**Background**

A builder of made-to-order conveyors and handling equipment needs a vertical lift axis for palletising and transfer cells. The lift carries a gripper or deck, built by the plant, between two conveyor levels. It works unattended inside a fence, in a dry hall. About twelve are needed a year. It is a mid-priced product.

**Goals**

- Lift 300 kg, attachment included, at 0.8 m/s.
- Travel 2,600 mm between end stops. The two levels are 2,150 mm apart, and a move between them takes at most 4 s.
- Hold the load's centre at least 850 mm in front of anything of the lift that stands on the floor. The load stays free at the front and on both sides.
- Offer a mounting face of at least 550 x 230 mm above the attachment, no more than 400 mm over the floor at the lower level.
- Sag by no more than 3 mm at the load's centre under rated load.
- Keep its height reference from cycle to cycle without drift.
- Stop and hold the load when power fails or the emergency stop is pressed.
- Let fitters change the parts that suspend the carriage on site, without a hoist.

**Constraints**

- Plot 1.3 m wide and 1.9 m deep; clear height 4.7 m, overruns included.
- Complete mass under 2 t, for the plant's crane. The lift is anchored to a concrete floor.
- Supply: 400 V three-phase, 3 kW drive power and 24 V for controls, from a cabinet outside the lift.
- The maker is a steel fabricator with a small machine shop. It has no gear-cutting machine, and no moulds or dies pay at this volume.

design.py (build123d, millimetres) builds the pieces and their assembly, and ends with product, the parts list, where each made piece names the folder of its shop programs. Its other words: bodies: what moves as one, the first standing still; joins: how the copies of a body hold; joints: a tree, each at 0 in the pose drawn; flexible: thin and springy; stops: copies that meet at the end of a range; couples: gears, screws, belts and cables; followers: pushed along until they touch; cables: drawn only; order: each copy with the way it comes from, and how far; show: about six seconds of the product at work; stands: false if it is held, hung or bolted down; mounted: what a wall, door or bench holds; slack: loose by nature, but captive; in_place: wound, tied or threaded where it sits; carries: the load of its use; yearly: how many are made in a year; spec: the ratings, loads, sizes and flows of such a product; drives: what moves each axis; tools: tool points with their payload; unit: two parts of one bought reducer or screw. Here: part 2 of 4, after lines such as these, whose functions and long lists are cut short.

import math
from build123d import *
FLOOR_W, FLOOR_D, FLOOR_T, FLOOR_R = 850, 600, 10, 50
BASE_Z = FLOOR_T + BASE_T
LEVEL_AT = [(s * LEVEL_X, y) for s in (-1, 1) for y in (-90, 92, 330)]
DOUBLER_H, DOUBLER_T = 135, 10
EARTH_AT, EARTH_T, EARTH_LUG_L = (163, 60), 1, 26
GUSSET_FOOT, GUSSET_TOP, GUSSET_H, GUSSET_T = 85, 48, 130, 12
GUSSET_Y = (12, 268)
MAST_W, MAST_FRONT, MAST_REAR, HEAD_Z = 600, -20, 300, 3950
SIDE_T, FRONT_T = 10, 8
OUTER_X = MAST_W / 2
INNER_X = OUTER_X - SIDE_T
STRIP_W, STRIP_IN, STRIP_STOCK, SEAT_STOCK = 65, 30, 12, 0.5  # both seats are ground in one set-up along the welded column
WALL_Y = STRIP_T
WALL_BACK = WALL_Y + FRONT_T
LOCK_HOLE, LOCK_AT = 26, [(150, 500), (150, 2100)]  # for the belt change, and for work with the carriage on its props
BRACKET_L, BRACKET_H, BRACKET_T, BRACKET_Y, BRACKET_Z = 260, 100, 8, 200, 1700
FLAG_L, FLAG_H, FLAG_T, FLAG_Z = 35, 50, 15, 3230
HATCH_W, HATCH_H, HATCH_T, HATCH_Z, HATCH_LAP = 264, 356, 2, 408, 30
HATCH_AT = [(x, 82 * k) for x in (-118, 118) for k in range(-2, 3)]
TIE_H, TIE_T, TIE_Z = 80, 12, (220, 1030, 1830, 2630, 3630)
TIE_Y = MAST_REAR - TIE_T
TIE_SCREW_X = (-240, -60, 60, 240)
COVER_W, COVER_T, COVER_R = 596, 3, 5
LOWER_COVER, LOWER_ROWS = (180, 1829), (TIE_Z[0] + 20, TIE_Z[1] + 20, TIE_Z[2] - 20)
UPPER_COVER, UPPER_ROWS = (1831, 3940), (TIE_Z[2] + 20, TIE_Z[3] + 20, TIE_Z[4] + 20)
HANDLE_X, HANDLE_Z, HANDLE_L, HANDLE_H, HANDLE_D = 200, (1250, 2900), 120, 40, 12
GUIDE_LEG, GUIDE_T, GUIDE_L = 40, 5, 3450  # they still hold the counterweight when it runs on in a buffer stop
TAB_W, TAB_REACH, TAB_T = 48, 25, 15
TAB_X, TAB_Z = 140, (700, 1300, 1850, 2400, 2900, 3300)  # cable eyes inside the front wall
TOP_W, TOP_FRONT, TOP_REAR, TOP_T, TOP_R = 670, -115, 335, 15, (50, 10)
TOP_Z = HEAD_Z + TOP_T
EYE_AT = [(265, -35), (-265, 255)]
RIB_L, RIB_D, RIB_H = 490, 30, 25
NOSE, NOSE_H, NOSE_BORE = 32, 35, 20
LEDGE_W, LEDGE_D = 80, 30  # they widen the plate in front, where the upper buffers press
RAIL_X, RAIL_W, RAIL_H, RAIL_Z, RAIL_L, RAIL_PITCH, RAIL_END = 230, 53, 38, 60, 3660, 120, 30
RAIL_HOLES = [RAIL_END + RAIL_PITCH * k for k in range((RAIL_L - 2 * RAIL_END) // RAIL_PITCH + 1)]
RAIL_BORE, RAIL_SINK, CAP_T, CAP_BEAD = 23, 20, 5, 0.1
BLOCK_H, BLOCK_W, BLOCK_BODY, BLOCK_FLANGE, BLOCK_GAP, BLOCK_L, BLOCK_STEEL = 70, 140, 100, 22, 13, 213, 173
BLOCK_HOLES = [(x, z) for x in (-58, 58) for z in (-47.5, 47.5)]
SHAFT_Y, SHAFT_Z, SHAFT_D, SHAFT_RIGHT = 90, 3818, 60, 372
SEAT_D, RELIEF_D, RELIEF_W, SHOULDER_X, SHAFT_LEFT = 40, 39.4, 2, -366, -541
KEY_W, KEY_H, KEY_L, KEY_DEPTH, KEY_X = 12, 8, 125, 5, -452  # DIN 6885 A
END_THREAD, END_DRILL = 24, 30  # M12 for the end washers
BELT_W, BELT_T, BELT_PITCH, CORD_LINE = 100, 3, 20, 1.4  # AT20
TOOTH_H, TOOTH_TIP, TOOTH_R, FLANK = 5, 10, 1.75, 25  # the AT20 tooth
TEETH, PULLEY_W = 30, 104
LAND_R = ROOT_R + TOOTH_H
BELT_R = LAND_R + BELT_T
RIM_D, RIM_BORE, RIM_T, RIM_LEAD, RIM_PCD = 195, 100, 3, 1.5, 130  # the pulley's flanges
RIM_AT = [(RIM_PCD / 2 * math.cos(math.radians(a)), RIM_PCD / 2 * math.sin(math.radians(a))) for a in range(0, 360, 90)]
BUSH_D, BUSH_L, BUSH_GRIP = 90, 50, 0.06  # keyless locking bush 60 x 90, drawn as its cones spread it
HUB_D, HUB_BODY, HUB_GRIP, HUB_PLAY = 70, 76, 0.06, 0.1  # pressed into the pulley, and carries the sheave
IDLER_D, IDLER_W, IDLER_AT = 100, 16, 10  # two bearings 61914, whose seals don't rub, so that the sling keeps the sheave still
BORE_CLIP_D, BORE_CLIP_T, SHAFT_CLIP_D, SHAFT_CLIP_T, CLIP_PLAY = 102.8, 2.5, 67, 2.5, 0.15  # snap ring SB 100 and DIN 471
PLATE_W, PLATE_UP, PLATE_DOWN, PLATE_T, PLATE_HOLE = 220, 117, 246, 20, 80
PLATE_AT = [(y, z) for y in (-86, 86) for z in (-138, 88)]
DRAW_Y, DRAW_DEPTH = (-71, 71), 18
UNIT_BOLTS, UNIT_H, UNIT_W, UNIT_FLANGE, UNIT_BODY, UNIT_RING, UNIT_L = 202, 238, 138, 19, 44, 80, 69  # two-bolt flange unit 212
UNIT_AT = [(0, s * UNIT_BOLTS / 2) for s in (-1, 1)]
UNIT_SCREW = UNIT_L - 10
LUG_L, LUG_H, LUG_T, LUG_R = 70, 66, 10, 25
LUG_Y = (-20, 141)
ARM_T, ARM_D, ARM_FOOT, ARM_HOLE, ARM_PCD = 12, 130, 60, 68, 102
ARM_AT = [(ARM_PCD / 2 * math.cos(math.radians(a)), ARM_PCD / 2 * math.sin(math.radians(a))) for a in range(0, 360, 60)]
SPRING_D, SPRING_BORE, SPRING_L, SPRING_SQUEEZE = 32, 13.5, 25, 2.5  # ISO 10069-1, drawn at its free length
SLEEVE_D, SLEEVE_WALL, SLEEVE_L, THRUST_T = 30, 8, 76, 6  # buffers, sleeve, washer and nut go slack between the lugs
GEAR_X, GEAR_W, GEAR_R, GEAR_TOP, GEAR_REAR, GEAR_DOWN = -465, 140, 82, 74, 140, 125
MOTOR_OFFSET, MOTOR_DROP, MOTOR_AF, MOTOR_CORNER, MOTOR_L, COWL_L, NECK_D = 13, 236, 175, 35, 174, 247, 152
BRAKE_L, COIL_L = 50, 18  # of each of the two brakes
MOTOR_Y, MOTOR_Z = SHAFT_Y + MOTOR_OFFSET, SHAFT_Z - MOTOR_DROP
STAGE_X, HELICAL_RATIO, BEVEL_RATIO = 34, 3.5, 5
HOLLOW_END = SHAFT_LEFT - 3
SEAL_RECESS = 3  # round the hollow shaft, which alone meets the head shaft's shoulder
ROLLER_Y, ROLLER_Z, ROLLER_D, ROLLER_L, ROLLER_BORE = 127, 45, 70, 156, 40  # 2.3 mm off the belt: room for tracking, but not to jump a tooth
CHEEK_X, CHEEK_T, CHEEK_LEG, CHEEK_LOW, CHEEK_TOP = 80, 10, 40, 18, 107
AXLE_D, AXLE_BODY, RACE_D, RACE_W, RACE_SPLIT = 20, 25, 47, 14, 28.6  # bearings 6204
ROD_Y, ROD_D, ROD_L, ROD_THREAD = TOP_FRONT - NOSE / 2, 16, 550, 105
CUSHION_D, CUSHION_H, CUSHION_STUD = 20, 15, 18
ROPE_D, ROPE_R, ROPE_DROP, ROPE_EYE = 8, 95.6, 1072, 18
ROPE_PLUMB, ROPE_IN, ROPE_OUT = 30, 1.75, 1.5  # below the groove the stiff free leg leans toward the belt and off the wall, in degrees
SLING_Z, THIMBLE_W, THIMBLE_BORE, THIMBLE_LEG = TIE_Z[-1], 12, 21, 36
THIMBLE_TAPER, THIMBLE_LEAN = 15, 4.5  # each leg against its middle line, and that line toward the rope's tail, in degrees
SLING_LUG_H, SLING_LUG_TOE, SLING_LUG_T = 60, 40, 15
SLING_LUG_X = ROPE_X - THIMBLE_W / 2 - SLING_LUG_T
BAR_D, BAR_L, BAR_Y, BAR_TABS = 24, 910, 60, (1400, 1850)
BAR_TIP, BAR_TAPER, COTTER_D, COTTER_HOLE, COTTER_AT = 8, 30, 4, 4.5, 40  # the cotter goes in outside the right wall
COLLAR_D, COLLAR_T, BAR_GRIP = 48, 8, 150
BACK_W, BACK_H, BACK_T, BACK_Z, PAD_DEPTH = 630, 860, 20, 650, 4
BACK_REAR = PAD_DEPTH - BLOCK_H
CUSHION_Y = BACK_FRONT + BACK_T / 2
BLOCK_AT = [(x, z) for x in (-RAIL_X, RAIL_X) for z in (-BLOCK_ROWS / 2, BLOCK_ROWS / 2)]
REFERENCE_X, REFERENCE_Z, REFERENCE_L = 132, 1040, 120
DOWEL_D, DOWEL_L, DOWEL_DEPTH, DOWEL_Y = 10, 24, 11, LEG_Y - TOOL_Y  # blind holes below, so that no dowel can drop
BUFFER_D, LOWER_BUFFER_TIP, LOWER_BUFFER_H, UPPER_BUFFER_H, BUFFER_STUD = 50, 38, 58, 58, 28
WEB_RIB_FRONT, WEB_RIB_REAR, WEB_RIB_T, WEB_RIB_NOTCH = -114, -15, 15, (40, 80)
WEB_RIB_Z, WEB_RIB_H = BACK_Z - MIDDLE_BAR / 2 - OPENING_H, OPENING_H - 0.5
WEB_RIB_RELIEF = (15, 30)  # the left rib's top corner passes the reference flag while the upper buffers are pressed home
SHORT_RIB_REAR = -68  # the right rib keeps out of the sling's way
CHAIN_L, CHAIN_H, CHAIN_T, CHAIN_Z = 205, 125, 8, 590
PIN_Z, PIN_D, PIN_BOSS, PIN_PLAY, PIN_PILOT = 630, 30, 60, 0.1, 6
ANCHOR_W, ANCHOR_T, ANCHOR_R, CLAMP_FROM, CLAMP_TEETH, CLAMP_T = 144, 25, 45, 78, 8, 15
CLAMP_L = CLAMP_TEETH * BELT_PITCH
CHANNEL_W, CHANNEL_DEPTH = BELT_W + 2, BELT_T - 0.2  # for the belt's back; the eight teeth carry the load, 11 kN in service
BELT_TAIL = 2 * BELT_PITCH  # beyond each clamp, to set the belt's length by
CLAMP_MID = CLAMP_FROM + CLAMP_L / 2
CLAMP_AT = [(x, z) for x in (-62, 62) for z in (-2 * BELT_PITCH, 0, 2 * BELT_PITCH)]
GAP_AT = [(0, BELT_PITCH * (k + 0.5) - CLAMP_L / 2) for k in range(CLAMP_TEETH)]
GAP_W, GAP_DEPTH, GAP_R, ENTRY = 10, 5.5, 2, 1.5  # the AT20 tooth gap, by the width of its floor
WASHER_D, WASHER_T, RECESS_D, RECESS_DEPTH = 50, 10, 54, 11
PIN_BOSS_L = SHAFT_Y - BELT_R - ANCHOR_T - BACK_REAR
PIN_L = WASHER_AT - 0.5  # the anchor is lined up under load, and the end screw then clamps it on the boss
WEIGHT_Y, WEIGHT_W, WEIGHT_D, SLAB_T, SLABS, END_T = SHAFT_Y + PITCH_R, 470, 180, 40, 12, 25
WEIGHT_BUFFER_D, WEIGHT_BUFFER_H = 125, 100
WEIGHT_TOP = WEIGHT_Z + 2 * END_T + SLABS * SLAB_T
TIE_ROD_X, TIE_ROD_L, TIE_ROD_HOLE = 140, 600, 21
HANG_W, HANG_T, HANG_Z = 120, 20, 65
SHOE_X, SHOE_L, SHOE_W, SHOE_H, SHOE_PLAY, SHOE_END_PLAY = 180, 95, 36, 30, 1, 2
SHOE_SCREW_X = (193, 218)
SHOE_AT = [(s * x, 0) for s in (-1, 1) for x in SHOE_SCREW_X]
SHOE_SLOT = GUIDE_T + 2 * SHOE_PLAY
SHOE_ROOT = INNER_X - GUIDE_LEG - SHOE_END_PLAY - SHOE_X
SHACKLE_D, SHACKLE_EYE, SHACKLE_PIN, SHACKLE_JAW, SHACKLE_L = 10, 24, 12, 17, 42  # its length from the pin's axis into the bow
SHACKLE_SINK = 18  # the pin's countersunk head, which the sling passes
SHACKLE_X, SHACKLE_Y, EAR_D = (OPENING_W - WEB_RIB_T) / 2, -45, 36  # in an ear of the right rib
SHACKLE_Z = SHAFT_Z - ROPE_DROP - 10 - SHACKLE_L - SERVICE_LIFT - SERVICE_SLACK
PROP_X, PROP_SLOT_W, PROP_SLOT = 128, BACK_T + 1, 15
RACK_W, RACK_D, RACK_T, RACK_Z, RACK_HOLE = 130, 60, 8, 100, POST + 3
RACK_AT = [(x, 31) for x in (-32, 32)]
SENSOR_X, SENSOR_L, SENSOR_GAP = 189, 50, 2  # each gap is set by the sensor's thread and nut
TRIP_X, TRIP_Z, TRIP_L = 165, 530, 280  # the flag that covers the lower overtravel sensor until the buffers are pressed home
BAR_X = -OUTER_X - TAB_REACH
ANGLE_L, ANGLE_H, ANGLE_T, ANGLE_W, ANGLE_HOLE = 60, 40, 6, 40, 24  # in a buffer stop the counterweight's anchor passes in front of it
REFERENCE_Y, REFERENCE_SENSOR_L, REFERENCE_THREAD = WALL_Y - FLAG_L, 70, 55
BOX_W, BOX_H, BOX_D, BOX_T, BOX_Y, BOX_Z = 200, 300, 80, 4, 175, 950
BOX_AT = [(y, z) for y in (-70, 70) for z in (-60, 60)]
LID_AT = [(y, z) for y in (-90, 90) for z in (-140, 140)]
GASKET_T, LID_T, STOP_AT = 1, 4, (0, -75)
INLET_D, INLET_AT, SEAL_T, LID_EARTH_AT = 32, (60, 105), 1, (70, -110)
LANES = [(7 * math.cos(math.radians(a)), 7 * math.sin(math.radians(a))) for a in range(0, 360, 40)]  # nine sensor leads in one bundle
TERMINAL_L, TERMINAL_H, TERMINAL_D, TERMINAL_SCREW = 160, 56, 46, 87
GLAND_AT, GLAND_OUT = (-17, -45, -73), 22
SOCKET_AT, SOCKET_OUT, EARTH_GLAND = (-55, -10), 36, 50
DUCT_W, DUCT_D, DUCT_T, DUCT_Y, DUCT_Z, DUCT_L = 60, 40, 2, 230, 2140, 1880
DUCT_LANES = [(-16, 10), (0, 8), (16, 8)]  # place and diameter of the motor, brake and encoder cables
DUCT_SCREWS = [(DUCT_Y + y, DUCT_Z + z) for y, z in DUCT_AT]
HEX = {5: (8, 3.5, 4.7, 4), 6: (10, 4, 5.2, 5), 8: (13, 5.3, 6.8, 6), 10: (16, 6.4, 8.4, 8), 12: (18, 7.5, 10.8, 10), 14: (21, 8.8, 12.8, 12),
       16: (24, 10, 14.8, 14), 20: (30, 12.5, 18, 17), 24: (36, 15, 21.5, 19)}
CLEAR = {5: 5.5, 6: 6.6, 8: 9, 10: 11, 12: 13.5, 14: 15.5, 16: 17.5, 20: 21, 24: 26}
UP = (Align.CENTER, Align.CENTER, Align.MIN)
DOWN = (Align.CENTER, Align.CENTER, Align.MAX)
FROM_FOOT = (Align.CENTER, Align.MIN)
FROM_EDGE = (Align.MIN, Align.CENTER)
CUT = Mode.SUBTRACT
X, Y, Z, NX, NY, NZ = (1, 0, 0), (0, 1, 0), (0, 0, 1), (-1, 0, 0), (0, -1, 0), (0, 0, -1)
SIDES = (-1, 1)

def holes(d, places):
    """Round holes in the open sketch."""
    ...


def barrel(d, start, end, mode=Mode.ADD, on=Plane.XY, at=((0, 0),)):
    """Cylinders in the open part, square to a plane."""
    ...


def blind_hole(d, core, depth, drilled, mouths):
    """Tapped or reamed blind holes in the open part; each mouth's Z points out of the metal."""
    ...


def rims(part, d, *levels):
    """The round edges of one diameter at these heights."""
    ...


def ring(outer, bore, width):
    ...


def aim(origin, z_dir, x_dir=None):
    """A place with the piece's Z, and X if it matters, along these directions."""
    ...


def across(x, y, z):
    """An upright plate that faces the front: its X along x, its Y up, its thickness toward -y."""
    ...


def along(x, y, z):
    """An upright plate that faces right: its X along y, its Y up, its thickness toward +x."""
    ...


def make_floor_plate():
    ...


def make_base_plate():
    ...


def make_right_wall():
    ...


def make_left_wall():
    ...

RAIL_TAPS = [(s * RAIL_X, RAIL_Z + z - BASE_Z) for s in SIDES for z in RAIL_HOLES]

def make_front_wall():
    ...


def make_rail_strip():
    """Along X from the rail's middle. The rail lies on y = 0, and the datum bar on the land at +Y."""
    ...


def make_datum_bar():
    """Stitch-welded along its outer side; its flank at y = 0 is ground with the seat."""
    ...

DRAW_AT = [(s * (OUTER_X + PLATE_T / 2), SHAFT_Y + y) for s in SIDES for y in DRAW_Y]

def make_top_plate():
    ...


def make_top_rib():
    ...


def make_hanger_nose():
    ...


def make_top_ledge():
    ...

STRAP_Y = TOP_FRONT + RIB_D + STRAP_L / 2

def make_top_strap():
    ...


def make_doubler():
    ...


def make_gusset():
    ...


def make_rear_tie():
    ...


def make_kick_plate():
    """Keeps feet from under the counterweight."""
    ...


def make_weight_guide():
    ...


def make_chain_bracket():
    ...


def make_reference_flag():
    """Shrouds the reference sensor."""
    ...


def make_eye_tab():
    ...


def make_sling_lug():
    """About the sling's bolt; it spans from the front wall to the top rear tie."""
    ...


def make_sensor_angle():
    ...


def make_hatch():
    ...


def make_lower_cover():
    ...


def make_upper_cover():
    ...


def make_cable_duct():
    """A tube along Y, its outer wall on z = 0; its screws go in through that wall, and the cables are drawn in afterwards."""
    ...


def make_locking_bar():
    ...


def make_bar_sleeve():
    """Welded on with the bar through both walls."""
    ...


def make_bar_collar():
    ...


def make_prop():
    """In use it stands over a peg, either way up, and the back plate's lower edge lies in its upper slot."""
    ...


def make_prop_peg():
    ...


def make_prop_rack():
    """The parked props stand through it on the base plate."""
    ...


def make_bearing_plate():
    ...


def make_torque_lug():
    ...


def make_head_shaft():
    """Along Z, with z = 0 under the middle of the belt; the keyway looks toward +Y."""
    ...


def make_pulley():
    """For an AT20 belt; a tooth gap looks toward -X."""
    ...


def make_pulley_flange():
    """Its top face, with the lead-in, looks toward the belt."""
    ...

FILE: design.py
def make_back_rib():
    """Stiffens the back plate under the belt's anchor."""
    deep, (notch_y, notch_z) = WEB_RIB_REAR - WEB_RIB_FRONT, WEB_RIB_NOTCH
    with BuildPart() as p:
        with BuildSketch():
            Rectangle(deep, WEB_RIB_H, align=Align.MIN)
            with Locations((deep, 0)):
                RectangleRounded(2 * notch_y, 2 * notch_z, 8, mode=CUT)
            with Locations((deep, WEB_RIB_H)):
                RectangleRounded(2 * WEB_RIB_RELIEF[0], 2 * WEB_RIB_RELIEF[1], 8, mode=CUT)
        extrude(amount=WEB_RIB_T)
    return p.part


def make_short_rib():
    """Its ear carries the shackle, which can swing up behind the back plate in line with the sling."""
    deep, ear = SHORT_RIB_REAR - WEB_RIB_FRONT, (SHACKLE_Y - WEB_RIB_FRONT, SHACKLE_Z - WEB_RIB_Z)
    with BuildPart() as p:
        with BuildSketch() as outline:
            Rectangle(deep, WEB_RIB_H, align=Align.MIN)
            SlotCenterPoint((deep, ear[1]), ear, EAR_D)
            fillet(outline.vertices().sort_by_distance((deep, ear[1], 0))[:2], 8)
            holes(CLEAR[SHACKLE_PIN], [ear])
        extrude(amount=WEB_RIB_T)
    return p.part


def make_overtravel_flag():
    """Stands on the back plate between the right blocks, its edge level with their undersides."""
    with BuildPart() as p:
        with BuildSketch():
            Rectangle(-BACK_REAR - BLOCK_GAP, TRIP_L, align=Align.MIN)
        extrude(amount=WEB_RIB_T)
    return p.part


def make_chain_plate():
    with BuildPart() as p:
        with BuildSketch() as outline:
            Rectangle(CHAIN_L, CHAIN_H, align=FROM_EDGE)
            fillet(outline.vertices().group_by(Axis.X)[-1], 3)
        extrude(amount=CHAIN_T)
    return p.part


# ======== Belt ends and counterweight


def make_anchor_pin():
    d = PIN_D - PIN_PLAY
    with BuildPart() as p:
        barrel(d, -PIN_PILOT, PIN_L)
        barrel(PIN_BOSS, 0, PIN_BOSS_L)
        chamfer(rims(p, d, -PIN_PILOT, PIN_L) + rims(p, PIN_BOSS, PIN_BOSS_L), 1)
        blind_hole(12, 10.2, END_THREAD, END_DRILL, [Pos(0, 0, PIN_L)])
    return p.part


def make_belt_anchor():
    """The belt lies on its top face."""
    half, top = ANCHOR_W / 2, CLAMP_FROM + CLAMP_L
    with BuildPart() as p:
        with BuildSketch():
            with BuildLine():
                ThreePointArc((-ANCHOR_R, 0), (0, -ANCHOR_R), (ANCHOR_R, 0))
                Polyline((ANCHOR_R, 0), (half, CLAMP_FROM), (half, top), (-half, top), (-half, CLAMP_FROM), (-ANCHOR_R, 0))
            make_face()
            holes(CLEAR[10], [(x, CLAMP_MID + z) for x, z in CLAMP_AT])
        extrude(amount=ANCHOR_T)
        chamfer(p.edges().group_by(Axis.Y)[-1].sort_by(Axis.Z)[-1], ENTRY)
        with Locations((0, 0, ANCHOR_T)):
            CounterBoreHole(PIN_D / 2, RECESS_D / 2, RECESS_DEPTH)
    return p.part


def make_clamp_plate():
    """The belt's back lies in its channel, and the teeth in its eight gaps."""
    with BuildPart() as p:
        with BuildSketch():
            Rectangle(ANCHOR_W, CLAMP_L)
            holes(10, CLAMP_AT)
        extrude(amount=CLAMP_T)
        with BuildSketch(Plane.XY.offset(CLAMP_T - CHANNEL_DEPTH - GAP_DEPTH)):
            with Locations(*GAP_AT):
                SlotCenterToCenter(BELT_W, GAP_W)
        extrude(amount=CHANNEL_DEPTH + GAP_DEPTH, taper=-FLANK, mode=CUT)
        fillet([edge for floor in p.faces().filter_by(Axis.Z).group_by(Axis.Z)[1] for edge in floor.edges()], GAP_R)
        with Locations((0, 0, CLAMP_T)):
            Box(CHANNEL_W, CLAMP_L, CHANNEL_DEPTH, align=DOWN, mode=CUT)
    return p.part


TIE_ROD_AT = [(s * TIE_ROD_X, 0) for s in SIDES]


def make_weight_slab():
    with BuildPart() as p:
        with BuildSketch():
            RectangleRounded(WEIGHT_W, WEIGHT_D, 10)
            holes(TIE_ROD_HOLE, TIE_ROD_AT)
        extrude(amount=SLAB_T)
    return p.part


def make_weight_end_plate():
    with BuildPart() as p:
        with BuildSketch():
            RectangleRounded(WEIGHT_W, WEIGHT_D, 10)
            holes(TIE_ROD_HOLE, TIE_ROD_AT)
            holes(8, SHOE_AT)
        extrude(amount=END_T)
    return p.part


def make_weight_lug():
    with BuildPart() as p:
        with BuildSketch() as outline:
            Rectangle(HANG_W, HANG_Z + ANCHOR_R, align=FROM_FOOT)
            fillet(outline.vertices().group_by(Axis.Y)[-1], ANCHOR_R)
            holes(PIN_D + 0.3, [(0, HANG_Z)])
        extrude(amount=HANG_T)
    return p.part


def make_weight_shoe():
    with BuildPart() as p:
        with BuildSketch():
            Rectangle(SHOE_L, SHOE_W, align=FROM_EDGE)
            with Locations((SHOE_ROOT, 0)):
                Rectangle(SHOE_L, SHOE_SLOT, align=FROM_EDGE, mode=CUT)
            holes(CLEAR[8], [(x - SHOE_X, 0) for x in SHOE_SCREW_X])
        extrude(amount=SHOE_H)
    return p.part


# ======== Bought: guides, belt, bearings, buffers


def rail_section(play=0.0):
    """The rail's outline with its raceway waist, foot on y = 0."""
    half, top = RAIL_W / 2 + play, RAIL_H + play
    flank = [(half, 0), (half, 13 + play), (half - 6, 18 + play), (half - 6, 25 - play), (half, 30 - play), (half, top - 3), (half - 3, top)]
    with BuildSketch() as section:
        Polygon(*flank, *[(-x, y) for x, y in reversed(flank)], align=None)
    return section.sketch


def make_guide_rail():
    """Along Y from its lower end, foot on z = 0."""
    section = Plane.XZ * rail_section()
    with BuildPart() as p:
        extrude(section, amount=RAIL_L, dir=Y)
        with Locations(*[(0, y, RAIL_H) for y in RAIL_HOLES]):
            CounterBoreHole(8, RAIL_BORE / 2, RAIL_SINK, RAIL_H)
    return p.part


def make_rail_cap():
    with BuildPart() as p:
        barrel(RAIL_BORE, -CAP_T, 0)
        barrel(RAIL_BORE + CAP_BEAD, 2 - CAP_T, -1)
    return p.part


def make_guide_block():
    channel = Plane.XZ * rail_section(0.04)
    with BuildPart() as p:
        with Locations((0, 0, BLOCK_H)):
            Box(BLOCK_W, BLOCK_STEEL, BLOCK_FLANGE, align=DOWN)
            Box(BLOCK_BODY, BLOCK_STEEL, BLOCK_H - BLOCK_GAP, align=DOWN)
        with Locations((0, 0, BLOCK_GAP + 1)):  # end caps and wipers
            Box(BLOCK_BODY - 2, BLOCK_L - 6, BLOCK_H - BLOCK_GAP - 3, align=UP)
            Box(BLOCK_BODY - 20, BLOCK_L, RAIL_H - 4, align=UP)
        barrel(10, -BLOCK_L / 2 - 10, 0, on=Plane.XZ, at=[(0, BLOCK_H - 12)])  # grease nipple
        extrude(channel, amount=BLOCK_L, both=True, mode=CUT)
        barrel(14, BLOCK_H - BLOCK_FLANGE, BLOCK_H, CUT, at=BLOCK_HOLES)
    return p.part


def belt_tooth():
    """It points to -X from the belt's inner face, x = 0."""
    base = TOOTH_TIP / 2 + TOOTH_H * math.tan(math.radians(FLANK))
    side = [(-TOOTH_H, TOOTH_TIP / 2), (0, base), (BELT_T / 2, base)]
    with BuildSketch() as tooth:
        Polygon(*[(x, -y) for x, y in side], *reversed(side), align=None)
        fillet(tooth.vertices().group_by(Axis.X)[0], TOOTH_R)
    return tooth.sketch


def make_belt():
    """About the pulley's axis, Z: the strand to the carriage hangs at -X."""
    front, rear = [round(SHAFT_Z - pin - CLAMP_FROM + BELT_TAIL) for pin in (PIN_Z, WEIGHT_TOP + HANG_Z)]
    back, tooth = BELT_R - BELT_T / 2, belt_tooth()
    with BuildPart() as p:
        with BuildSketch(Plane.XY.offset(-BELT_W / 2)):
            with BuildLine():
                Line((-back, -front), (-back, 0))
                ThreePointArc((-back, 0), (0, back), (back, 0))
                Line((back, 0), (back, -rear))
            trace(line_width=BELT_T)
            with PolarLocations(LAND_R, TEETH // 2 + 1, angular_range=180, endpoint=True):
                add(tooth)
            with Locations(*[Location((s * LAND_R, -y, 0), 90 - 90 * s) for s, strand in zip(SIDES, (front, rear))
                             for y in range(BELT_PITCH, strand, BELT_PITCH)]):
                add(tooth)
        extrude(amount=BELT_W)
    return p.part


def make_locking_bush():
    with BuildPart() as p:
        barrel(BUSH_D + BUSH_GRIP, 0, BUSH_L)
        Hole((SHAFT_D - BUSH_GRIP) / 2)
        with PolarLocations((BUSH_D + SHAFT_D) / 4, 8):  # the screws that draw its cones together
            Cylinder(6.5, 8, align=DOWN)
    return p.part


def make_flange_bearing():
    ear = (UNIT_H - UNIT_BOLTS) / 2
    lean = math.asin((UNIT_W / 2 - ear) / (UNIT_BOLTS / 2))
    flank = [(r * math.cos(lean), z + r * math.sin(lean)) for r, z in ((UNIT_W / 2, 0), (ear, UNIT_BOLTS / 2))]
    right = [(x, -y) for x, y in reversed(flank)] + flank
    with BuildPart() as p:
        with BuildSketch():
            Polygon(*right, *[(-x, -y) for x, y in right], align=None)
            with Locations(*UNIT_AT):
                Circle(ear)
            holes(18, UNIT_AT)
        extrude(amount=UNIT_FLANGE)
        barrel(UNIT_W, 0, UNIT_BODY)
        fillet(rims(p, UNIT_W, UNIT_BODY), 6)
        barrel(UNIT_RING + 0.08, 0, UNIT_BODY, CUT)
        barrel(UNIT_RING + 16.08, 20.96, 37.04, CUT)  # ball track
    return p.part


def make_flange_bearing_ring():
    with BuildPart() as p:
        barrel(UNIT_RING, 4, UNIT_L)
        barrel(UNIT_RING + 16, 21, 37)
        Hole(SHAFT_D / 2)
        barrel(10, 0, UNIT_RING, CUT, Plane.YZ, [(0, UNIT_SCREW)])
    return p.part


def inner_race(bore, outer, width):
    """A ball bearing's inner ring with its row of balls."""
    step = (outer - bore) / 3
    with BuildPart() as p:
        barrel(bore + step, 0, width)
        barrel(outer - step, width / 4, 3 * width / 4)
        Hole(bore / 2)
    return p.part


def outer_race(bore, outer, width):
    """A ball bearing's outer ring with its seals."""
    step, play = (outer - bore) / 3, 0.03
    with BuildPart() as p:
        barrel(outer, 0, width)
        barrel(bore + step + 2 * play, 0, width, CUT)
        for start, end in ((0, 1), (width / 4 - play, 3 * width / 4 + play), (width - 1, width)):
            barrel(outer - step + 2 * play, start, end, CUT)
    return p.part


def make_sheave_bearing_inner():
    return inner_race(HUB_D, IDLER_D, IDLER_W)


def make_sheave_bearing_outer():
    return outer_race(HUB_D, IDLER_D, IDLER_W)


def make_roller_bearing_inner():
    return ring(RACE_SPLIT, AXLE_D, RACE_W)


def make_roller_bearing_outer():
    return ring(RACE_D, RACE_SPLIT + 0.6, RACE_W)


def circlip(outer, bore, thick):
    with BuildPart() as p:
        with BuildSketch():
            Circle(outer / 2)
            Circle(bore / 2, mode=CUT)
            Rectangle(outer, 8, align=FROM_EDGE, mode=CUT)
        extrude(amount=thick)
    return p.part


def make_shaft_circlip():
    return circlip(SHAFT_CLIP_D + 12, SHAFT_CLIP_D, SHAFT_CLIP_T)


def make_bore_circlip():
    return circlip(BORE_CLIP_D, BORE_CLIP_D - 6.8, BORE_CLIP_T)


def make_key():
    with BuildPart() as p:
        with BuildSketch():
            SlotOverall(KEY_L, KEY_W)
        extrude(amount=KEY_H)
    return p.part


def make_torque_buffer():
    return ring(SPRING_D, SPRING_BORE, SPRING_L)


def make_upper_buffer():
    with BuildPart() as p:
        with BuildSketch(Plane.XZ):
            with BuildLine():
                Bezier((BUFFER_D / 2, 0), (BUFFER_D / 2 - 3, UPPER_BUFFER_H / 2), (BUFFER_D / 4, UPPER_BUFFER_H), (3, UPPER_BUFFER_H))
                Polyline((3, UPPER_BUFFER_H), (0, UPPER_BUFFER_H), (0, 0), (BUFFER_D / 2, 0))
            make_face()
        revolve(axis=Axis.Z)
        barrel(10, -BUFFER_STUD, 0)
    return p.part


def round_buffer(d, high, stud, stud_l):
    with BuildPart() as p:
        barrel(d, 0, high)
        fillet(rims(p, d, high), d / 10)
        barrel(stud, -stud_l, 0)
    return p.part


def make_lower_buffer():
    """The pair stops the loaded carriage from 0.8 m/s in 40 mm."""
    with BuildPart() as p:
        Cone(BUFFER_D / 2, LOWER_BUFFER_TIP / 2, LOWER_BUFFER_H, align=UP)
        fillet(rims(p, LOWER_BUFFER_TIP, LOWER_BUFFER_H), 8)
        barrel(10, -BUFFER_STUD, 0)
    return p.part


def make_hanger_pad():
    return round_buffer(CUSHION_D, CUSHION_H, 6, CUSHION_STUD)


def make_rod_bush():
    return ring(NOSE_BORE + 0.04, ROD_D + 0.08, 32)


def make_weight_buffer():
    return round_buffer(WEIGHT_BUFFER_D, WEIGHT_BUFFER_H, 12, 18)


def make_lifting_eye():
    """DIN 580 M24."""
    with BuildPart() as p:
        Cone(25, 17, 18, align=UP)
        with Locations((0, 0, 46)):
            Torus(35, 10, rotation=(90, 0, 0))
        barrel(24, -36, 0)
    return p.part


FREE_LEG, FREE_L = Pos(-ROPE_R, -ROPE_PLUMB) * Rot(ROPE_IN, 0, -ROPE_OUT), ROPE_DROP - ROPE_PLUMB


def eye_path(leg, length):
    """The corners of one leg of the sling, which runs along its -Y: down, round the eye and back up beside itself."""
    throat, crown, tail = 54 - length, -length - ROPE_EYE, ROPE_D + 0.4
    corners = [(0, -ROPE_PLUMB), (0, throat), (-1.42 * ROPE_EYE, crown), (1.21 * ROPE_EYE, crown), (tail, throat), (tail, throat + 55)]
    return [(leg * Pos(corner)).position for corner in corners]


def make_sling():
    """About the sheave's axis, Z; the free eye passes between the belt's clamp and the shackle."""
    front, rear = eye_path(FREE_LEG, FREE_L), eye_path(Pos(ROPE_R, 0), SHAFT_Z - SLING_Z)
    with BuildPart() as p:
        with BuildLine() as path:
            FilletPolyline(*front, radius=ROPE_EYE)
            Spline(front[0], (-ROPE_R, 0), tangents=((front[0] - front[1]).normalized(), Y))
            ThreePointArc((-ROPE_R, 0), (0, ROPE_R), (ROPE_R, 0))
            FilletPolyline((ROPE_R, 0), *rear[1:], radius=ROPE_EYE)
        with BuildSketch(Plane(rear[-1], z_dir=Y)):
            Circle(ROPE_D / 2)
        sweep(path=path.wire())
        for leg in (front, rear):  # pressed ferrules
            with BuildSketch(Plane((leg[1] + leg[4]) / 2, leg[4] - leg[1], leg[5] - leg[4]).offset(12)):
                SlotOverall(2 * ROPE_D + 4, ROPE_D + 2)
            extrude(amount=30)
    return p.part


SHACKLE_OUT = SHACKLE_JAW / 2 + SHACKLE_D + 1


def make_shackle():
    """About its pin, Z, hanging toward -Y."""
    mid = (SHACKLE_JAW / 2 + SHACKLE_OUT) / 2
    bend = mid - SHACKLE_D / 2 - SHACKLE_L
    with BuildPart() as p:
        with BuildLine() as bow:
            Line((0, 0, mid), (0, bend, mid))
            ThreePointArc((0, bend, mid), (0, bend - mid, 0), (0, bend, -mid))
            Line((0, bend, -mid), (0, 0, -mid))
        with BuildSketch(Plane((0, 0, mid), z_dir=Y)):
            Circle(SHACKLE_D / 2)
        sweep(path=bow.wire())
        barrel(SHACKLE_EYE, SHACKLE_JAW / 2, SHACKLE_OUT)
        barrel(SHACKLE_EYE, -SHACKLE_OUT, -SHACKLE_JAW / 2)
        barrel(SHACKLE_PIN, -SHACKLE_OUT, 0, CUT)
        with Locations((0, 0, SHACKLE_OUT)):
            CounterSinkHole(SHACKLE_PIN / 2 + 0.25, SHACKLE_SINK / 2, SHACKLE_OUT, 90)
    return p.part


def make_shackle_pin():
    with BuildPart() as p:
        barrel(SHACKLE_PIN, -SHACKLE_OUT, SHACKLE_OUT)
        with Locations((0, 0, SHACKLE_OUT)):
            Cone(SHACKLE_PIN / 2, SHACKLE_SINK / 2, (SHACKLE_SINK - SHACKLE_PIN) / 2, align=DOWN)
            Box(SHACKLE_SINK, 2, 2.5, align=DOWN, mode=CUT)
    return p.part


def make_bar_clip():
    """Its straight leg lies along X through the bar, and the other leg grips the bar."""
    with BuildPart() as p:
        with BuildLine() as wire:
            hump = CenterArc((0, 0), (BAR_D + COTTER_D) / 2 - 0.2, 45, 90)
            JernArc(hump @ 0, -(hump % 0), 6, 75)
            waist = JernArc(hump @ 1, hump % 1, 6, -45)
            leg = Line(waist @ 1, (-36, (waist @ 1).Y))
            TangentArc(leg @ 1, (-36, 0), tangent=NX)
            Line((-36, 0), (28, 0))
        with BuildSketch(Plane.YZ.offset(28)):
            Circle(COTTER_D / 2)
        sweep(path=wire.wire())
    return p.part


def make_cover_handle():
    feet = [(s * HANDLE_L / 2, 0) for s in SIDES]
    with BuildPart() as p:
        with BuildLine(Plane.XZ) as bow:
            FilletPolyline(feet[0], *[(x, HANDLE_H) for x, _ in feet], feet[1], radius=15)
        with BuildSketch():
            with Locations(feet[0]):
                Circle(HANDLE_D / 2)
        sweep(path=bow.wire())
        barrel(6, 0, 18, CUT, at=feet)
    return p.part


def make_thimble():
    """Its point looks toward +Y; the shackle's eye passes through it lengthwise."""
    with BuildPart() as p:
        with BuildLine() as path:
            crown = CenterArc((0, 0), ROPE_EYE, 180 - THIMBLE_TAPER, 180 + 2 * THIMBLE_TAPER)
            leg = PolarLine(crown @ 0, THIMBLE_LEG, 90 - THIMBLE_TAPER)
            PolarLine(crown @ 1, THIMBLE_LEG, 90 + THIMBLE_TAPER)
        with BuildSketch(Plane(leg @ 1, (leg % 1).rotate(Axis.Z, -90), leg % 1)):
            with Locations((ROPE_D / 4, 0)):
                Rectangle(ROPE_EYE - ROPE_D / 4 - THIMBLE_BORE / 2, THIMBLE_W, align=FROM_EDGE)
            Circle(ROPE_D / 2 + 0.03, mode=CUT)
        sweep(path=path.wire())
    return p.part


# ======== Bought: the gearmotor. Gear parts lie about the output axis, X; motor parts about the rotor's, Z


def make_gear_housing():
    half, motor = GEAR_W / 2, [(0, MOTOR_OFFSET)]
    with BuildPart() as p:
        with BuildSketch(Plane.YZ):
            Circle(GEAR_R)
            with Locations((-30, -GEAR_DOWN)):
                RectangleRounded(GEAR_REAR + 30, GEAR_DOWN + GEAR_TOP, 8, align=Align.MIN)
        extrude(amount=half, both=True)
        chamfer(p.faces().filter_by(Axis.X).edges(), 4)
        barrel(NECK_D - 16, -MOTOR_DROP, -95, at=motor)
        barrel(NECK_D, -MOTOR_DROP + 22, -GEAR_DOWN - 5, at=motor)
        fillet(rims(p, NECK_D, -GEAR_DOWN - 5, -MOTOR_DROP + 22), 6)
        barrel(ARM_D - 6, 0, SHOULDER_X - GEAR_X, on=Plane.YZ)  # face flange for the torque arm
        barrel(100, -half - 5, 0, on=Plane.YZ)
        with BuildSketch(Plane.XY.offset(GEAR_TOP)):  # inspection lid
            with Locations((0, 82)):
                RectangleRounded(GEAR_W - 30, 84, 10)
        extrude(amount=4)
        barrel(14, GEAR_TOP, GEAR_TOP + 10, at=[(-32, 66)])  # breather
        with BuildSketch(Plane.XY.offset(GEAR_R - 30)):  # cast pad on the crown
            with Locations((0, -12)):
                RectangleRounded(76, 76, 8)
        extrude(amount=31)
        with BuildSketch(Plane.YZ):  # cast pocket round the oil plug
            Polygon((-70, -85), (-40, -85), (-40, -135), (-58, -148), (-62, -190), (-70, -190), align=None)
        extrude(amount=20, both=True, mode=CUT)
        barrel(16, 36, 50, on=Plane.XZ, at=[(0, -120)])
        barrel(2 * GEAR_R - 20, 26 - half, half - 16, CUT, Plane.YZ)  # gear rooms
        barrel(NECK_D - 18, -200, -150, CUT, at=motor)
        barrel(55.08, -2 * half, 2 * half, CUT, Plane.YZ)
        barrel(ARM_HOLE, SHOULDER_X - GEAR_X - SEAL_RECESS, SHOULDER_X - GEAR_X, CUT, Plane.YZ)
        barrel(90, 8 - half, half + 2, CUT, Plane.YZ)
        barrel(20.08, -150, -50, CUT, at=[(STAGE_X, 0)])
        barrel(40, -76, -50, CUT, at=[(STAGE_X, 0)])
        barrel(32, -MOTOR_DROP, -200, CUT, at=motor)
        barrel(10, SHOULDER_X - GEAR_X - 18, SHOULDER_X - GEAR_X, CUT, Plane.YZ, ARM_AT)
    return p.part


def make_gear_bearing():
    return ring(90, 55.06, 18)


def make_gear_output():
    with BuildPart() as p:
        barrel(55, HOLLOW_END - GEAR_X, SHOULDER_X - GEAR_X, on=Plane.YZ)
        barrel(64, 26.05 - GEAR_W / 2, GEAR_W / 2 - 16.05, on=Plane.YZ)
        with BuildSketch():
            Polygon((2, 0), (STAGE_X - 10, 0), (STAGE_X - 10, 45), (STAGE_X - 14.4, 67), (2, 67), align=None)
        revolve(axis=Axis.X)
        barrel(SEAT_D + 0.03, -GEAR_W, GEAR_W, CUT, Plane.YZ)
        Box(2 * GEAR_W, KEY_W, SEAT_D / 2 + 3.3, align=UP, mode=CUT)
    return p.part


def make_gear_pinion_shaft():
    with BuildPart() as p:
        barrel(20, -160, -67)
        barrel(56, -182, -158)
        barrel(28, -158, -150.05)
        barrel(26, -75.95, -67)
        with Locations((0, 0, -67)):
            Cone(13.4, 9, 22, align=UP)
    return p.part


def motor_section(inset=0.0):
    with BuildSketch() as section:
        Rectangle(MOTOR_AF - 2 * inset, MOTOR_AF - 2 * inset)
        chamfer(section.vertices(), MOTOR_CORNER - 0.6 * inset)
        fillet(section.vertices(), 20 - inset)
    return section.sketch


PLUG_Y, PLUG_Z, PLUG_X = MOTOR_AF / 2 + 30, -160, (25, -25)  # power and brake plugs
ENCODER_Z, ENCODER_PLUG = -370, MOTOR_AF / 2 + 14


def make_motor_housing():
    section = motor_section()
    with BuildPart() as p:
        extrude(section, amount=-MOTOR_L)
        chamfer(p.edges().group_by(Axis.Z)[-1], 12)
        chamfer(p.edges().group_by(Axis.Z)[0], 1)
        with BuildSketch(Plane.XZ.offset(-MOTOR_AF / 2)):  # terminal box
            with Locations((0, -80)):
                RectangleRounded(96, 110, 10)
        extrude(amount=-56)
        barrel(28, PLUG_Z, -130, at=[(x, PLUG_Y) for x in PLUG_X])
        barrel(155, 20 - MOTOR_L, -20, CUT)
        barrel(62, 4 - MOTOR_L, -4, CUT)
        Hole(16)
    return p.part


def make_motor_bearing():
    return ring(62, 30.06, 16)


def make_motor_stator():
    with BuildPart() as p:
        barrel(142, 23 - MOTOR_L, -23)  # end windings
        fillet(rims(p, 142, 23 - MOTOR_L, -23), 8)
        barrel(155, 38 - MOTOR_L, -38)
        Hole(48)
    return p.part


def make_motor_rotor():
    with BuildPart() as p:
        barrel(95, 38 - MOTOR_L, -38)
        barrel(38, 20.05 - MOTOR_L, -20.05)
        barrel(30, -325, 34)
        barrel(16, 34, MOTOR_DROP - 158)
        barrel(12, -365, -325)
    return p.part


def make_brake_magnet():
    """Magnet bodies of the two spring-applied brakes, screwed together on the motor's end shield."""
    with BuildPart() as p:
        barrel(150, -2 * BRAKE_L, 0)
        Hole(22)
        for face in (0, -BRAKE_L):
            barrel(130, face - 24, face, CUT)
            with BuildSketch(Plane.XY.offset(face - 24)):
                Circle(62)
                Circle(40, mode=CUT)
            extrude(amount=-COIL_L, mode=CUT)
    return p.part


def make_brake_coil():
    return ring(124, 80, COIL_L)


def make_brake_armature():
    return ring(130, 44, 11.3)


def make_brake_disc():
    return ring(120, 30, 12)


def make_motor_fan():
    with BuildPart() as p:
        barrel(44, 0, 36)
        barrel(150, 33, 36)
        with PolarLocations(46, 9):
            Box(54, 3, 34, align=UP)
        Hole(15)
    return p.part

def make_encoder():
    """Its torque stay stands on the floor of the cowl."""
    with BuildPart() as p:
        barrel(58, -25, 30)
        barrel(20, 2 - MOTOR_L - COWL_L - ENCODER_Z, 0)
        barrel(18, -ENCODER_PLUG, 0, on=Plane.XZ)
        barrel(12.08, 4, 30, CUT)
    return p.part


def make_fan_cowl():
    outside, inside = motor_section(), motor_section(2)
    with BuildPart() as p:
        extrude(outside, amount=-COWL_L)
        chamfer(p.edges().group_by(Axis.Z)[0], 2)
        extrude(inside, amount=2 - COWL_L, mode=CUT)
        with BuildSketch(Plane.XY.offset(-COWL_L)):  # air inlet
            with PolarLocations(52, 18):
                SlotOverall(46, 7)
        extrude(amount=2, mode=CUT)
        barrel(18, -MOTOR_AF, 0, CUT, Plane.XZ, [(0, ENCODER_Z + MOTOR_L)])
        with Locations((0, MOTOR_AF / 2, -8)):  # air outlet
            with GridLocations(12, 0, 7, 1):
                Box(7, 10, 50, align=DOWN, mode=CUT)
    return p.part


# ======== Bought: electrics


def make_sensor():
    """M12 x 1, sensing face on z = 0, with its plug."""
    with BuildPart() as p:
        barrel(12, 0, SENSOR_L - 12)
        barrel(10, 0, SENSOR_L)
    return p.part


def make_belt_sensor():
    return make_sensor()


def make_reference_sensor():
    """M8 x 1, sensing face on z = 0, with its plug."""
    with BuildPart() as p:
        barrel(8, 0, REFERENCE_THREAD)
        barrel(6.5, 0, REFERENCE_SENSOR_L)
    return p.part


def make_terminal_box():
    """Back on z = 0, Y up."""
    with BuildPart() as p:
        with BuildSketch():
            RectangleRounded(BOX_W, BOX_H, 8)
        extrude(amount=BOX_D)
        with BuildSketch(Plane.XY.offset(BOX_T)):
            RectangleRounded(BOX_W - 2 * BOX_T, BOX_H - 2 * BOX_T, 4)
            with Locations(*LID_AT):
                Rectangle(13, 13, mode=CUT)
        extrude(amount=BOX_D, mode=CUT)
        rail = [(s * TERMINAL_SCREW, 0) for s in SIDES]
        barrel(12, 0, 14, at=rail)
        barrel(5, 2, 14, CUT, at=rail)
        barrel(5, BOX_D - 12, BOX_D, CUT, at=LID_AT)
        barrel(CLEAR[8], 0, BOX_T, CUT, at=BOX_AT)
        barrel(INLET_D, 0, BOX_T, CUT, at=[INLET_AT])
        barrel(20, -BOX_H / 2, BOX_T - BOX_H / 2, CUT, Plane.XZ, [(x, GLAND_OUT) for x in GLAND_AT])
        barrel(20, BOX_H / 2 - BOX_T, BOX_H / 2, CUT, Plane.XZ, [(EARTH_GLAND, GLAND_OUT)])
        barrel(25, BOX_H / 2 - BOX_T, BOX_H / 2, CUT, Plane.XZ, [(x, SOCKET_OUT) for x in SOCKET_AT])
    return p.part


def make_box_lid():
    with BuildPart() as p:
        with BuildSketch():
            RectangleRounded(BOX_W, BOX_H, 8)
            holes(CLEAR[5], LID_AT)
            holes(22, [STOP_AT])
        extrude(amount=LID_T)
        barrel(10, -8, 0, at=[LID_EARTH_AT])  # earth terminal
    return p.part


def make_terminal_strip():
    """Terminals on a 35 mm rail to EN 60715."""
    with BuildPart() as p:
        with BuildSketch():
            Rectangle(2 * TERMINAL_SCREW + 14, 35)
            holes(CLEAR[5], [(s * TERMINAL_SCREW, 0) for s in SIDES])
        extrude(amount=2)
        with Locations((0, 0, 2)):
            Box(TERMINAL_L, TERMINAL_H, TERMINAL_D - 12, align=UP)
            with GridLocations(TERMINAL_L / 26, 0, 26, 1):
                Box(5, TERMINAL_H / 2, TERMINAL_D - 2, align=UP)
    return p.part


def make_cable_gland():
    """M20 x 1.5."""
    with BuildPart() as p:
        with BuildSketch():
            RegularPolygon(12, 6, major_radius=False, rotation=30)
        extrude(amount=16)
        barrel(20, -6, 24)
        fillet(rims(p, 20, 24), 3)
        Hole(5.25)
    return p.part


def round_socket():
    """M23 panel socket with an M25 x 1.5 stub and a key in its mouth."""
    with BuildPart() as p:
        with BuildSketch():
            RegularPolygon(15, 6, major_radius=False)
        extrude(amount=6)
        barrel(25, -10, 0)
        barrel(23, 0, 28)
        barrel(19, 14, 28, CUT)
        with Locations((9, 0, 14)):
            Box(3, 2, 12, align=UP)
    return p.part


def make_power_socket():
    return round_socket()


def make_signal_socket():
    return round_socket()


def make_stop_button():
    with BuildPart() as p:
        barrel(40, 18, 32)
        fillet(rims(p, 40, 32), 8)
        barrel(30, 0, 18)
        barrel(22, -10, 0)
        barrel(20, -36, 0)
    return p.part


def make_lid_gasket():
    """The lid squeezes it by 0.2."""
    with BuildPart() as p:
        with BuildSketch():
            RectangleRounded(BOX_W, BOX_H, 8)
            RectangleRounded(BOX_W - 2 * BOX_T, BOX_H - 2 * BOX_T, 4, mode=CUT)
            with Locations(*LID_AT):
                Rectangle(13, 13)
            holes(CLEAR[5], LID_AT)
        extrude(amount=GASKET_T + 0.2)
    return p.part


def make_duct_grommet():
    """Grips the three drive cables in the duct's mouth."""
    with BuildPart() as p:
        with BuildSketch():
            with Locations((0, DUCT_D / 2)):
                RectangleRounded(DUCT_W - 2 * DUCT_T + 1, DUCT_D - 2 * DUCT_T + 1, 2)
            for y, d in DUCT_LANES:
                holes(d, [(y, GLAND_OUT)])
        extrude(amount=-20)
    return p.part


def make_earth_lug():
    with BuildPart() as p:
        with BuildSketch():
            Circle(7.5)
            Rectangle(EARTH_LUG_L, 7, align=FROM_EDGE)
            holes(8.4, [(0, 0)])
        extrude(amount=EARTH_T)
        barrel(7.5, 12, EARTH_LUG_L, on=Plane.YZ, at=[(0, 4)])
    return p.part


def make_earth_lock_washer():
    return ring(15, 8.4, EARTH_T)


def make_grommet():
    """Seals the box round the nine sensor leads; its lip snaps behind the mast wall."""
    with BuildPart() as p:
        barrel(INLET_D + 8, -1.5, 2.5)
        barrel(INLET_D, -BOX_T - SIDE_T, 0)
        barrel(INLET_D + 3, -BOX_T - SIDE_T - 2, -BOX_T - SIDE_T)
        with Locations(*[(-u, v) for u, v in LANES]):  # the box's x runs toward the mast's front
            Hole(2)
    return p.part


def make_bonded_seal():
    return ring(14, 8, SEAL_T + 0.3)


# ======== Bought: fasteners


def hex_bolt(d, length):
    flats, head = HEX[d][:2]
    with BuildPart() as p:
        with BuildSketch():
            RegularPolygon(flats / 2, 6, major_radius=False)
        extrude(amount=head)
        Cone(flats / 2 + 1.7 * head, flats / 2 - 0.2, head, align=UP, mode=Mode.INTERSECT)
        barrel(d, -length, 0)
        chamfer(rims(p, d, -length), 0.6)
    return p.part


def hex_socket(flats, top, depth):
    """The key's hole, as a solid to cut with."""
    with BuildPart() as p:
        with BuildSketch(Plane.XY.offset(top)):
            RegularPolygon(flats / 2, 6, major_radius=False)
        extrude(amount=-depth)
    return p.part


def cap_screw(d, length, head):
    socket = hex_socket(HEX[d][3], d, 0.55 * d)
    with BuildPart() as p:
        barrel(head, 0, d)
        barrel(d, -length, 0)
        chamfer(rims(p, head, d) + rims(p, d, -length), 0.6)
        add(socket, mode=CUT)
    return p.part


def nut(d, high=None, collar=0.0, flats=None):
    flats, high = flats or HEX[d][0], high or HEX[d][2]
    with BuildPart() as p:
        with BuildSketch():
            RegularPolygon(flats / 2, 6, major_radius=False)
        extrude(amount=high)
        Cone(flats / 2 + 1.7 * high, flats / 2 - 0.2, high, align=UP, mode=Mode.INTERSECT)
        barrel(0.9 * flats, 0, high + collar)
        Hole(d / 2)
    return p.part


def threaded_rod(d, length):
    with BuildPart() as p:
        barrel(d, -length, 0)
        chamfer(rims(p, d, -length), 0.6)
    return p.part


def button_screw(length):
    socket = hex_socket(5, 4.4, 2.6)
    with BuildPart() as p:
        barrel(14, 0, 4.4)
        fillet(rims(p, 14, 4.4), 3.7)
        barrel(8, -length, 0)
        add(socket, mode=CUT)
    return p.part


def make_cover_screw():
    return button_screw(12)


def make_wall_screw():
    return button_screw(16)


def make_end_screw():
    socket = hex_socket(8, 0, 4.5)
    with BuildPart() as p:
        Cone(6, 13.45, 7.45, align=DOWN)
        barrel(12, -30, 0)
        add(socket, mode=CUT)
    return p.part


def make_set_screw():
    socket = hex_socket(5, 0, 5)
    with BuildPart() as p:
        barrel(10, -10, 0)
        add(socket, mode=CUT)
    return p.part


def make_dowel():
    with BuildPart() as p:
        barrel(DOWEL_D, 0, DOWEL_L)
        chamfer(rims(p, DOWEL_D, 0, DOWEL_L), 1)
    return p.part


def make_levelling_screw():
    return hex_bolt(24, 90)


def make_earth_screw():
    return hex_bolt(8, 10)


def make_plate_screw():
    return hex_bolt(10, 35)


def make_bearing_bolt():
    return hex_bolt(16, 60)


def make_torque_bolt():
    """Its nut, inside the rear lug, draws the two buffers up against the front lug."""
    return hex_bolt(12, 180)


def make_sling_bolt():
    return hex_bolt(20, 60)


def make_bolt_m10():
    return hex_bolt(10, 25)


def make_rail_screw():
    return cap_screw(14, 40, 21)


def make_block_screw():
    return cap_screw(14, 35, 21)


def make_screw_m16():
    return cap_screw(16, 35, 24)


def make_screw_m10():
    return cap_screw(10, 40, 16)


def make_shoe_screw():
    return cap_screw(8, 45, 13)


def make_screw_m6():
    return cap_screw(6, 16, 10)


def make_box_screw():
    return cap_screw(5, 12, 8.5)


def make_draw_stud():
    return threaded_rod(10, 70)


def make_keeper_stud():
    return threaded_rod(12, 70)


def make_reference_pin():
    return threaded_rod(16, REFERENCE_L)


def make_tie_rod():
    return threaded_rod(20, TIE_ROD_L)


def make_nut_m16():
    return nut(16)


def make_nut_m24():
    return nut(24)


def make_lock_nut_m10():
    return nut(10, collar=3)


def make_lock_nut_m12():
    return nut(12, collar=3.6)


def make_lock_nut_m16():
    return nut(16, collar=4.8)


def make_lock_nut_m20():
    return nut(20, collar=6)


def make_sensor_nut():
    return nut(12, high=6)


def make_reference_nut():
    return nut(8, high=4)


def make_pin_nut():
    return nut(16, high=8)


def make_washer_m8():
    return ring(16, 8.4, 1.6)


def make_washer_m10():
    return ring(20, 10.5, 2)


def make_washer_m12():
    return ring(24, 13, 2.5)


def make_plate_washer():
    return ring(25, 10.5, 4)


def make_thrust_washer():
    return ring(30, 13, THRUST_T)


def make_support_washer():
    return ring(28, AXLE_D + 0.1, CHEEK_X - ROLLER_L / 2)


def make_washer_m16():
    return ring(30, 17, 3)


def make_washer_m20():
    return ring(37, 21, 3)


# ======== Places that several copies share


def on_shaft(x, way=X):
    return aim((x, SHAFT_Y, SHAFT_Z), way)


def on_motor(z=0.0):
    return Pos(GEAR_X, MOTOR_Y, MOTOR_Z + z)


def pair(x, thick):
    """Where the -x faces of two like plates lie whose inner faces stand at -x and x."""
    return -x - thick, x


SEATS = [aim((s * RAIL_X, WALL_Y, RAIL_Z + RAIL_L / 2), NY, (0, 0, -s)) for s in SIDES]
GEARBOX = Pos(GEAR_X, SHAFT_Y, SHAFT_Z)
BRAKES = [on_motor(-MOTOR_L - k * BRAKE_L) for k in (0, 1)]
BOX = aim((-OUTER_X, BOX_Y, BOX_Z), NX, NY)
WEIGHT_PIN_Y = SHAFT_Y + BELT_R + ANCHOR_T + PIN_BOSS_L
BELT_ENDS = [aim((0, BACK_REAR, PIN_Z), Y, NX), aim((0, WEIGHT_PIN_Y, WEIGHT_TOP + HANG_Z), NY, X)]
ROLLERS = [aim((0, SHAFT_Y + s * ROLLER_Y, SHAFT_Z + ROLLER_Z), X) for s in SIDES]
RIM_FACES = [on_shaft(0) * aim((0, 0, s * (PULLEY_W / 2 + RIM_T)), (0, 0, -s)) for s in SIDES]
SHACKLE = aim((SHACKLE_X, SHACKLE_Y, SHACKLE_Z - (CLEAR[SHACKLE_PIN] - SHACKLE_PIN) / 2), NX, NY)
HANDLES = [aim((s * HANDLE_X, MAST_REAR + COVER_T, z), Y, Z) for z in HANDLE_Z for s in SIDES]
SLING_Y, SLING_WASHER_X = SHAFT_Y + ROPE_R, SLING_LUG_X + SLING_LUG_T + THIMBLE_W  # the bolt points away from the counterweight's clamp
EARTH_POINTS = [aim((s * (OUTER_X + DOUBLER_T), EARTH_AT[0], BASE_Z + EARTH_AT[1]), (s, 0, 0), Z) for s in SIDES]
PLATE_POINTS = [aim((s * (OUTER_X + PLATE_T), SHAFT_Y + y, SHAFT_Z + z), (s, 0, 0)) for s in SIDES for y, z in PLATE_AT]
COLLAR_Z = BAR_TABS[1] + TAB_T
BAR_Z = COLLAR_Z + BAR_GRIP - BAR_L

if __name__ == "__main__":
    def copies(piece, places):
        return [place * piece for place in places]

    assembly = Compound(children=[
        Location((0, 0, 0)) * make_floor_plate(),  # Floor plate-1
        Location((0, 0, FLOOR_T)) * make_base_plate(),  # Base plate-1
        across(0, WALL_BACK, BASE_Z) * make_front_wall(),  # Front wall-1
        along(-OUTER_X, 0, BASE_Z) * make_left_wall(),  # Left wall-1
        along(INNER_X, 0, BASE_Z) * make_right_wall(),  # Right wall-1
        *copies(make_rail_strip(), SEATS),  # Rail strip
        *copies(make_datum_bar(), [seat * Pos(0, RAIL_W / 2, STRIP_STOCK) for seat in SEATS]),  # Datum bar
        Location((0, 0, HEAD_Z)) * make_top_plate(),  # Top plate-1
        Location((0, TOP_FRONT + RIB_D / 2, TOP_Z)) * make_top_rib(),  # Top rib-1
        Location((0, ROD_Y, TOP_Z)) * make_hanger_nose(),  # Hanger nose-1
        Location((0, STRAP_Y, TOP_Z)) * make_top_strap(),  # Top strap-1
        *copies(make_top_ledge(), [Pos(s * RAIL_X, TOP_FRONT - LEDGE_D / 2, HEAD_Z) for s in SIDES]),  # Top ledge
        *copies(make_doubler(), [along(x, 0, BASE_Z) for x in pair(OUTER_X, DOUBLER_T)]),  # Doubler
        *copies(make_gusset(), [aim((s * (OUTER_X + DOUBLER_T), y + s * GUSSET_T / 2, BASE_Z), (0, -s, 0), (s, 0, 0))
                                for s in SIDES for y in GUSSET_Y]),  # Gusset
        *copies(make_rear_tie(), [across(0, MAST_REAR, z) for z in TIE_Z]),  # Rear tie
        across(0, MAST_REAR, BASE_Z) * make_kick_plate(),  # Kick plate-1
        Location((0, MAST_REAR, BASE_Z + RACK_Z)) * make_prop_rack(),  # Prop rack-1
        *copies(make_prop_peg(), [Pos(s * PROP_X, CUSHION_Y, BASE_Z) for s in SIDES]),  # Prop peg
        *copies(make_weight_guide(), [aim((-INNER_X, WEIGHT_Y - GUIDE_T / 2, BASE_Z), Z, X),
                                      aim((INNER_X, WEIGHT_Y - GUIDE_T / 2, BASE_Z + GUIDE_L), NZ, NX)]),  # Weight guide
        across(OUTER_X, BRACKET_Y + BRACKET_T, BRACKET_Z) * make_chain_bracket(),  # Chain bracket-1
        along(-REFERENCE_X - FLAG_T / 2, REFERENCE_Y, FLAG_Z) * make_reference_flag(),  # Reference flag-1
        *copies(make_eye_tab(), [Pos(BAR_X, BAR_Y, z) for z in BAR_TABS]
                + [aim((TAB_X, WALL_BACK + TAB_REACH, z), Z, NY) for z in TAB_Z]),  # Eye tab
        *copies(make_bar_sleeve(), [aim((-OUTER_X, y, z), NX) for y, z in LOCK_AT]),  # Bar sleeve
        along(SLING_LUG_X, SLING_Y, SLING_Z) * make_sling_lug(),  # Sling lug-1
        along(0, TIE_Y - ANGLE_L, TIE_Z[-1]) * make_sensor_angle(),  # Sensor angle-1
        across(0, WALL_Y, HATCH_Z) * make_hatch(),  # Hatch-1
        across(0, MAST_REAR + COVER_T, LOWER_COVER[0]) * make_lower_cover(),  # Lower cover-1
        across(0, MAST_REAR + COVER_T, UPPER_COVER[0]) * make_upper_cover(),  # Upper cover-1
        *copies(make_cover_handle(), HANDLES),  # Cover handle
        *copies(make_screw_m6(), [handle * aim((s * HANDLE_L / 2, 0, -COVER_T), NZ) for handle in HANDLES for s in SIDES]),  # Screw M6
        along(-OUTER_X - DUCT_D, DUCT_Y, DUCT_Z) * make_cable_duct(),  # Cable duct-1
        *copies(make_cover_screw(), [aim((-OUTER_X - DUCT_T, y, z), NX) for y, z in DUCT_SCREWS]
                + [aim((x, WALL_Y - HATCH_T, HATCH_Z + z), NY) for x, z in HATCH_AT]
                + [aim((x, MAST_REAR + COVER_T, z), Y) for z in LOWER_ROWS + UPPER_ROWS for x in TIE_SCREW_X]),  # Cover screw
        *copies(make_levelling_screw(), [Pos(x, y, FLOOR_T + 90) for x, y in LEVEL_AT]),  # Levelling screw
        *copies(make_nut_m24(), [Pos(x, y, BASE_Z) for x, y in LEVEL_AT] + [aim((x, y, HEAD_Z), NZ) for x, y in EYE_AT]),  # Nut M24
        *copies(make_lifting_eye(), [Pos(x, y, TOP_Z) for x, y in EYE_AT]),  # Lifting eye
        *copies(make_earth_lock_washer(), EARTH_POINTS),  # Earth lock washer
        EARTH_POINTS[0] * Pos(0, 0, EARTH_T) * make_earth_lug(),  # Earth lug-1
        *copies(make_earth_screw(), [place * Pos(0, 0, layers * EARTH_T) for place, layers in zip(EARTH_POINTS, (2, 1))]),  # Earth screw
        Location((BAR_X, BAR_Y, BAR_Z)) * make_locking_bar(),  # Locking bar-1
        aim((BAR_X, BAR_Y, BAR_Z + COTTER_AT), NZ, NY) * make_bar_clip(),  # Bar clip-1
        Location((BAR_X, BAR_Y, COLLAR_Z)) * make_bar_collar(),  # Bar collar-1
        *copies(make_prop(), [Pos(x, MAST_REAR + y, BASE_Z) for x, y in RACK_AT]),  # Prop
        Location((0, WEIGHT_Y, BASE_Z)) * make_weight_buffer(),  # Weight buffer-1

        *copies(make_guide_rail(), [across(s * RAIL_X, 0, RAIL_Z) for s in SIDES]),  # Guide rail
        *copies(make_rail_screw(), [across(x, RAIL_SINK - RAIL_H, BASE_Z + z) for x, z in RAIL_TAPS]),  # Rail screw
        *copies(make_rail_cap(), [across(x, 0.5 - RAIL_H, BASE_Z + z) for x, z in RAIL_TAPS]),  # Rail cap
        *copies(make_guide_block(), [across(x, 0, BACK_Z + z) for x, z in BLOCK_AT]),  # Guide block

        *copies(make_bearing_plate(), [on_shaft(x) for x in pair(OUTER_X, PLATE_T)]),  # Bearing plate
        *copies(make_torque_lug(), [aim((s * (OUTER_X + PLATE_T), y + (s + 1) * LUG_T / 2, SHAFT_Z - PLATE_DOWN), (0, -s, 0), (s, 0, 0))
                                    for s in SIDES for y in LUG_Y]),  # Torque lug
        *copies(make_plate_washer(), PLATE_POINTS),  # Plate washer
        *copies(make_plate_screw(), [place * Pos(0, 0, 4) for place in PLATE_POINTS]),  # Plate screw
        *copies(make_draw_stud(), [Pos(x, y, SHAFT_Z + PLATE_UP - DRAW_DEPTH + 70) for x, y in DRAW_AT]),  # Draw stud
        *copies(make_washer_m10(), [Pos(x, y, TOP_Z) for x, y in DRAW_AT]),  # Washer M10
        *copies(make_lock_nut_m10(), [Pos(x, y, TOP_Z + 2) for x, y in DRAW_AT]),  # Lock nut M10
        *copies(make_flange_bearing(), [on_shaft(s * OUTER_X, (-s, 0, 0)) for s in SIDES]),  # Flange bearing
        *copies(make_flange_bearing_ring(), [on_shaft(s * OUTER_X, (-s, 0, 0)) for s in SIDES]),  # Flange bearing ring
        *copies(make_set_screw(), [aim((s * (OUTER_X - UNIT_SCREW), SHAFT_Y + SHAFT_D / 2 + 10, SHAFT_Z), Y) for s in SIDES]),  # Set screw
        *copies(make_bearing_bolt(), [aim((s * (OUTER_X + PLATE_T), SHAFT_Y, SHAFT_Z + z), (s, 0, 0))
                                      for s in SIDES for _, z in UNIT_AT]),  # Bearing bolt
        *copies(make_lock_nut_m16(), [aim((s * (OUTER_X - UNIT_FLANGE), SHAFT_Y, SHAFT_Z + z), (-s, 0, 0))
                                      for s in SIDES for _, z in UNIT_AT]),  # Lock nut M16
        on_shaft(0) * make_head_shaft(),  # Head shaft-1
        on_shaft(0) * make_pulley(),  # Pulley-1
        *copies(make_pulley_flange(), RIM_FACES),  # Pulley flange
        *copies(make_screw_m6(), [face * aim((x, y, 0), NZ) for face in RIM_FACES for x, y in RIM_AT]),  # Screw M6
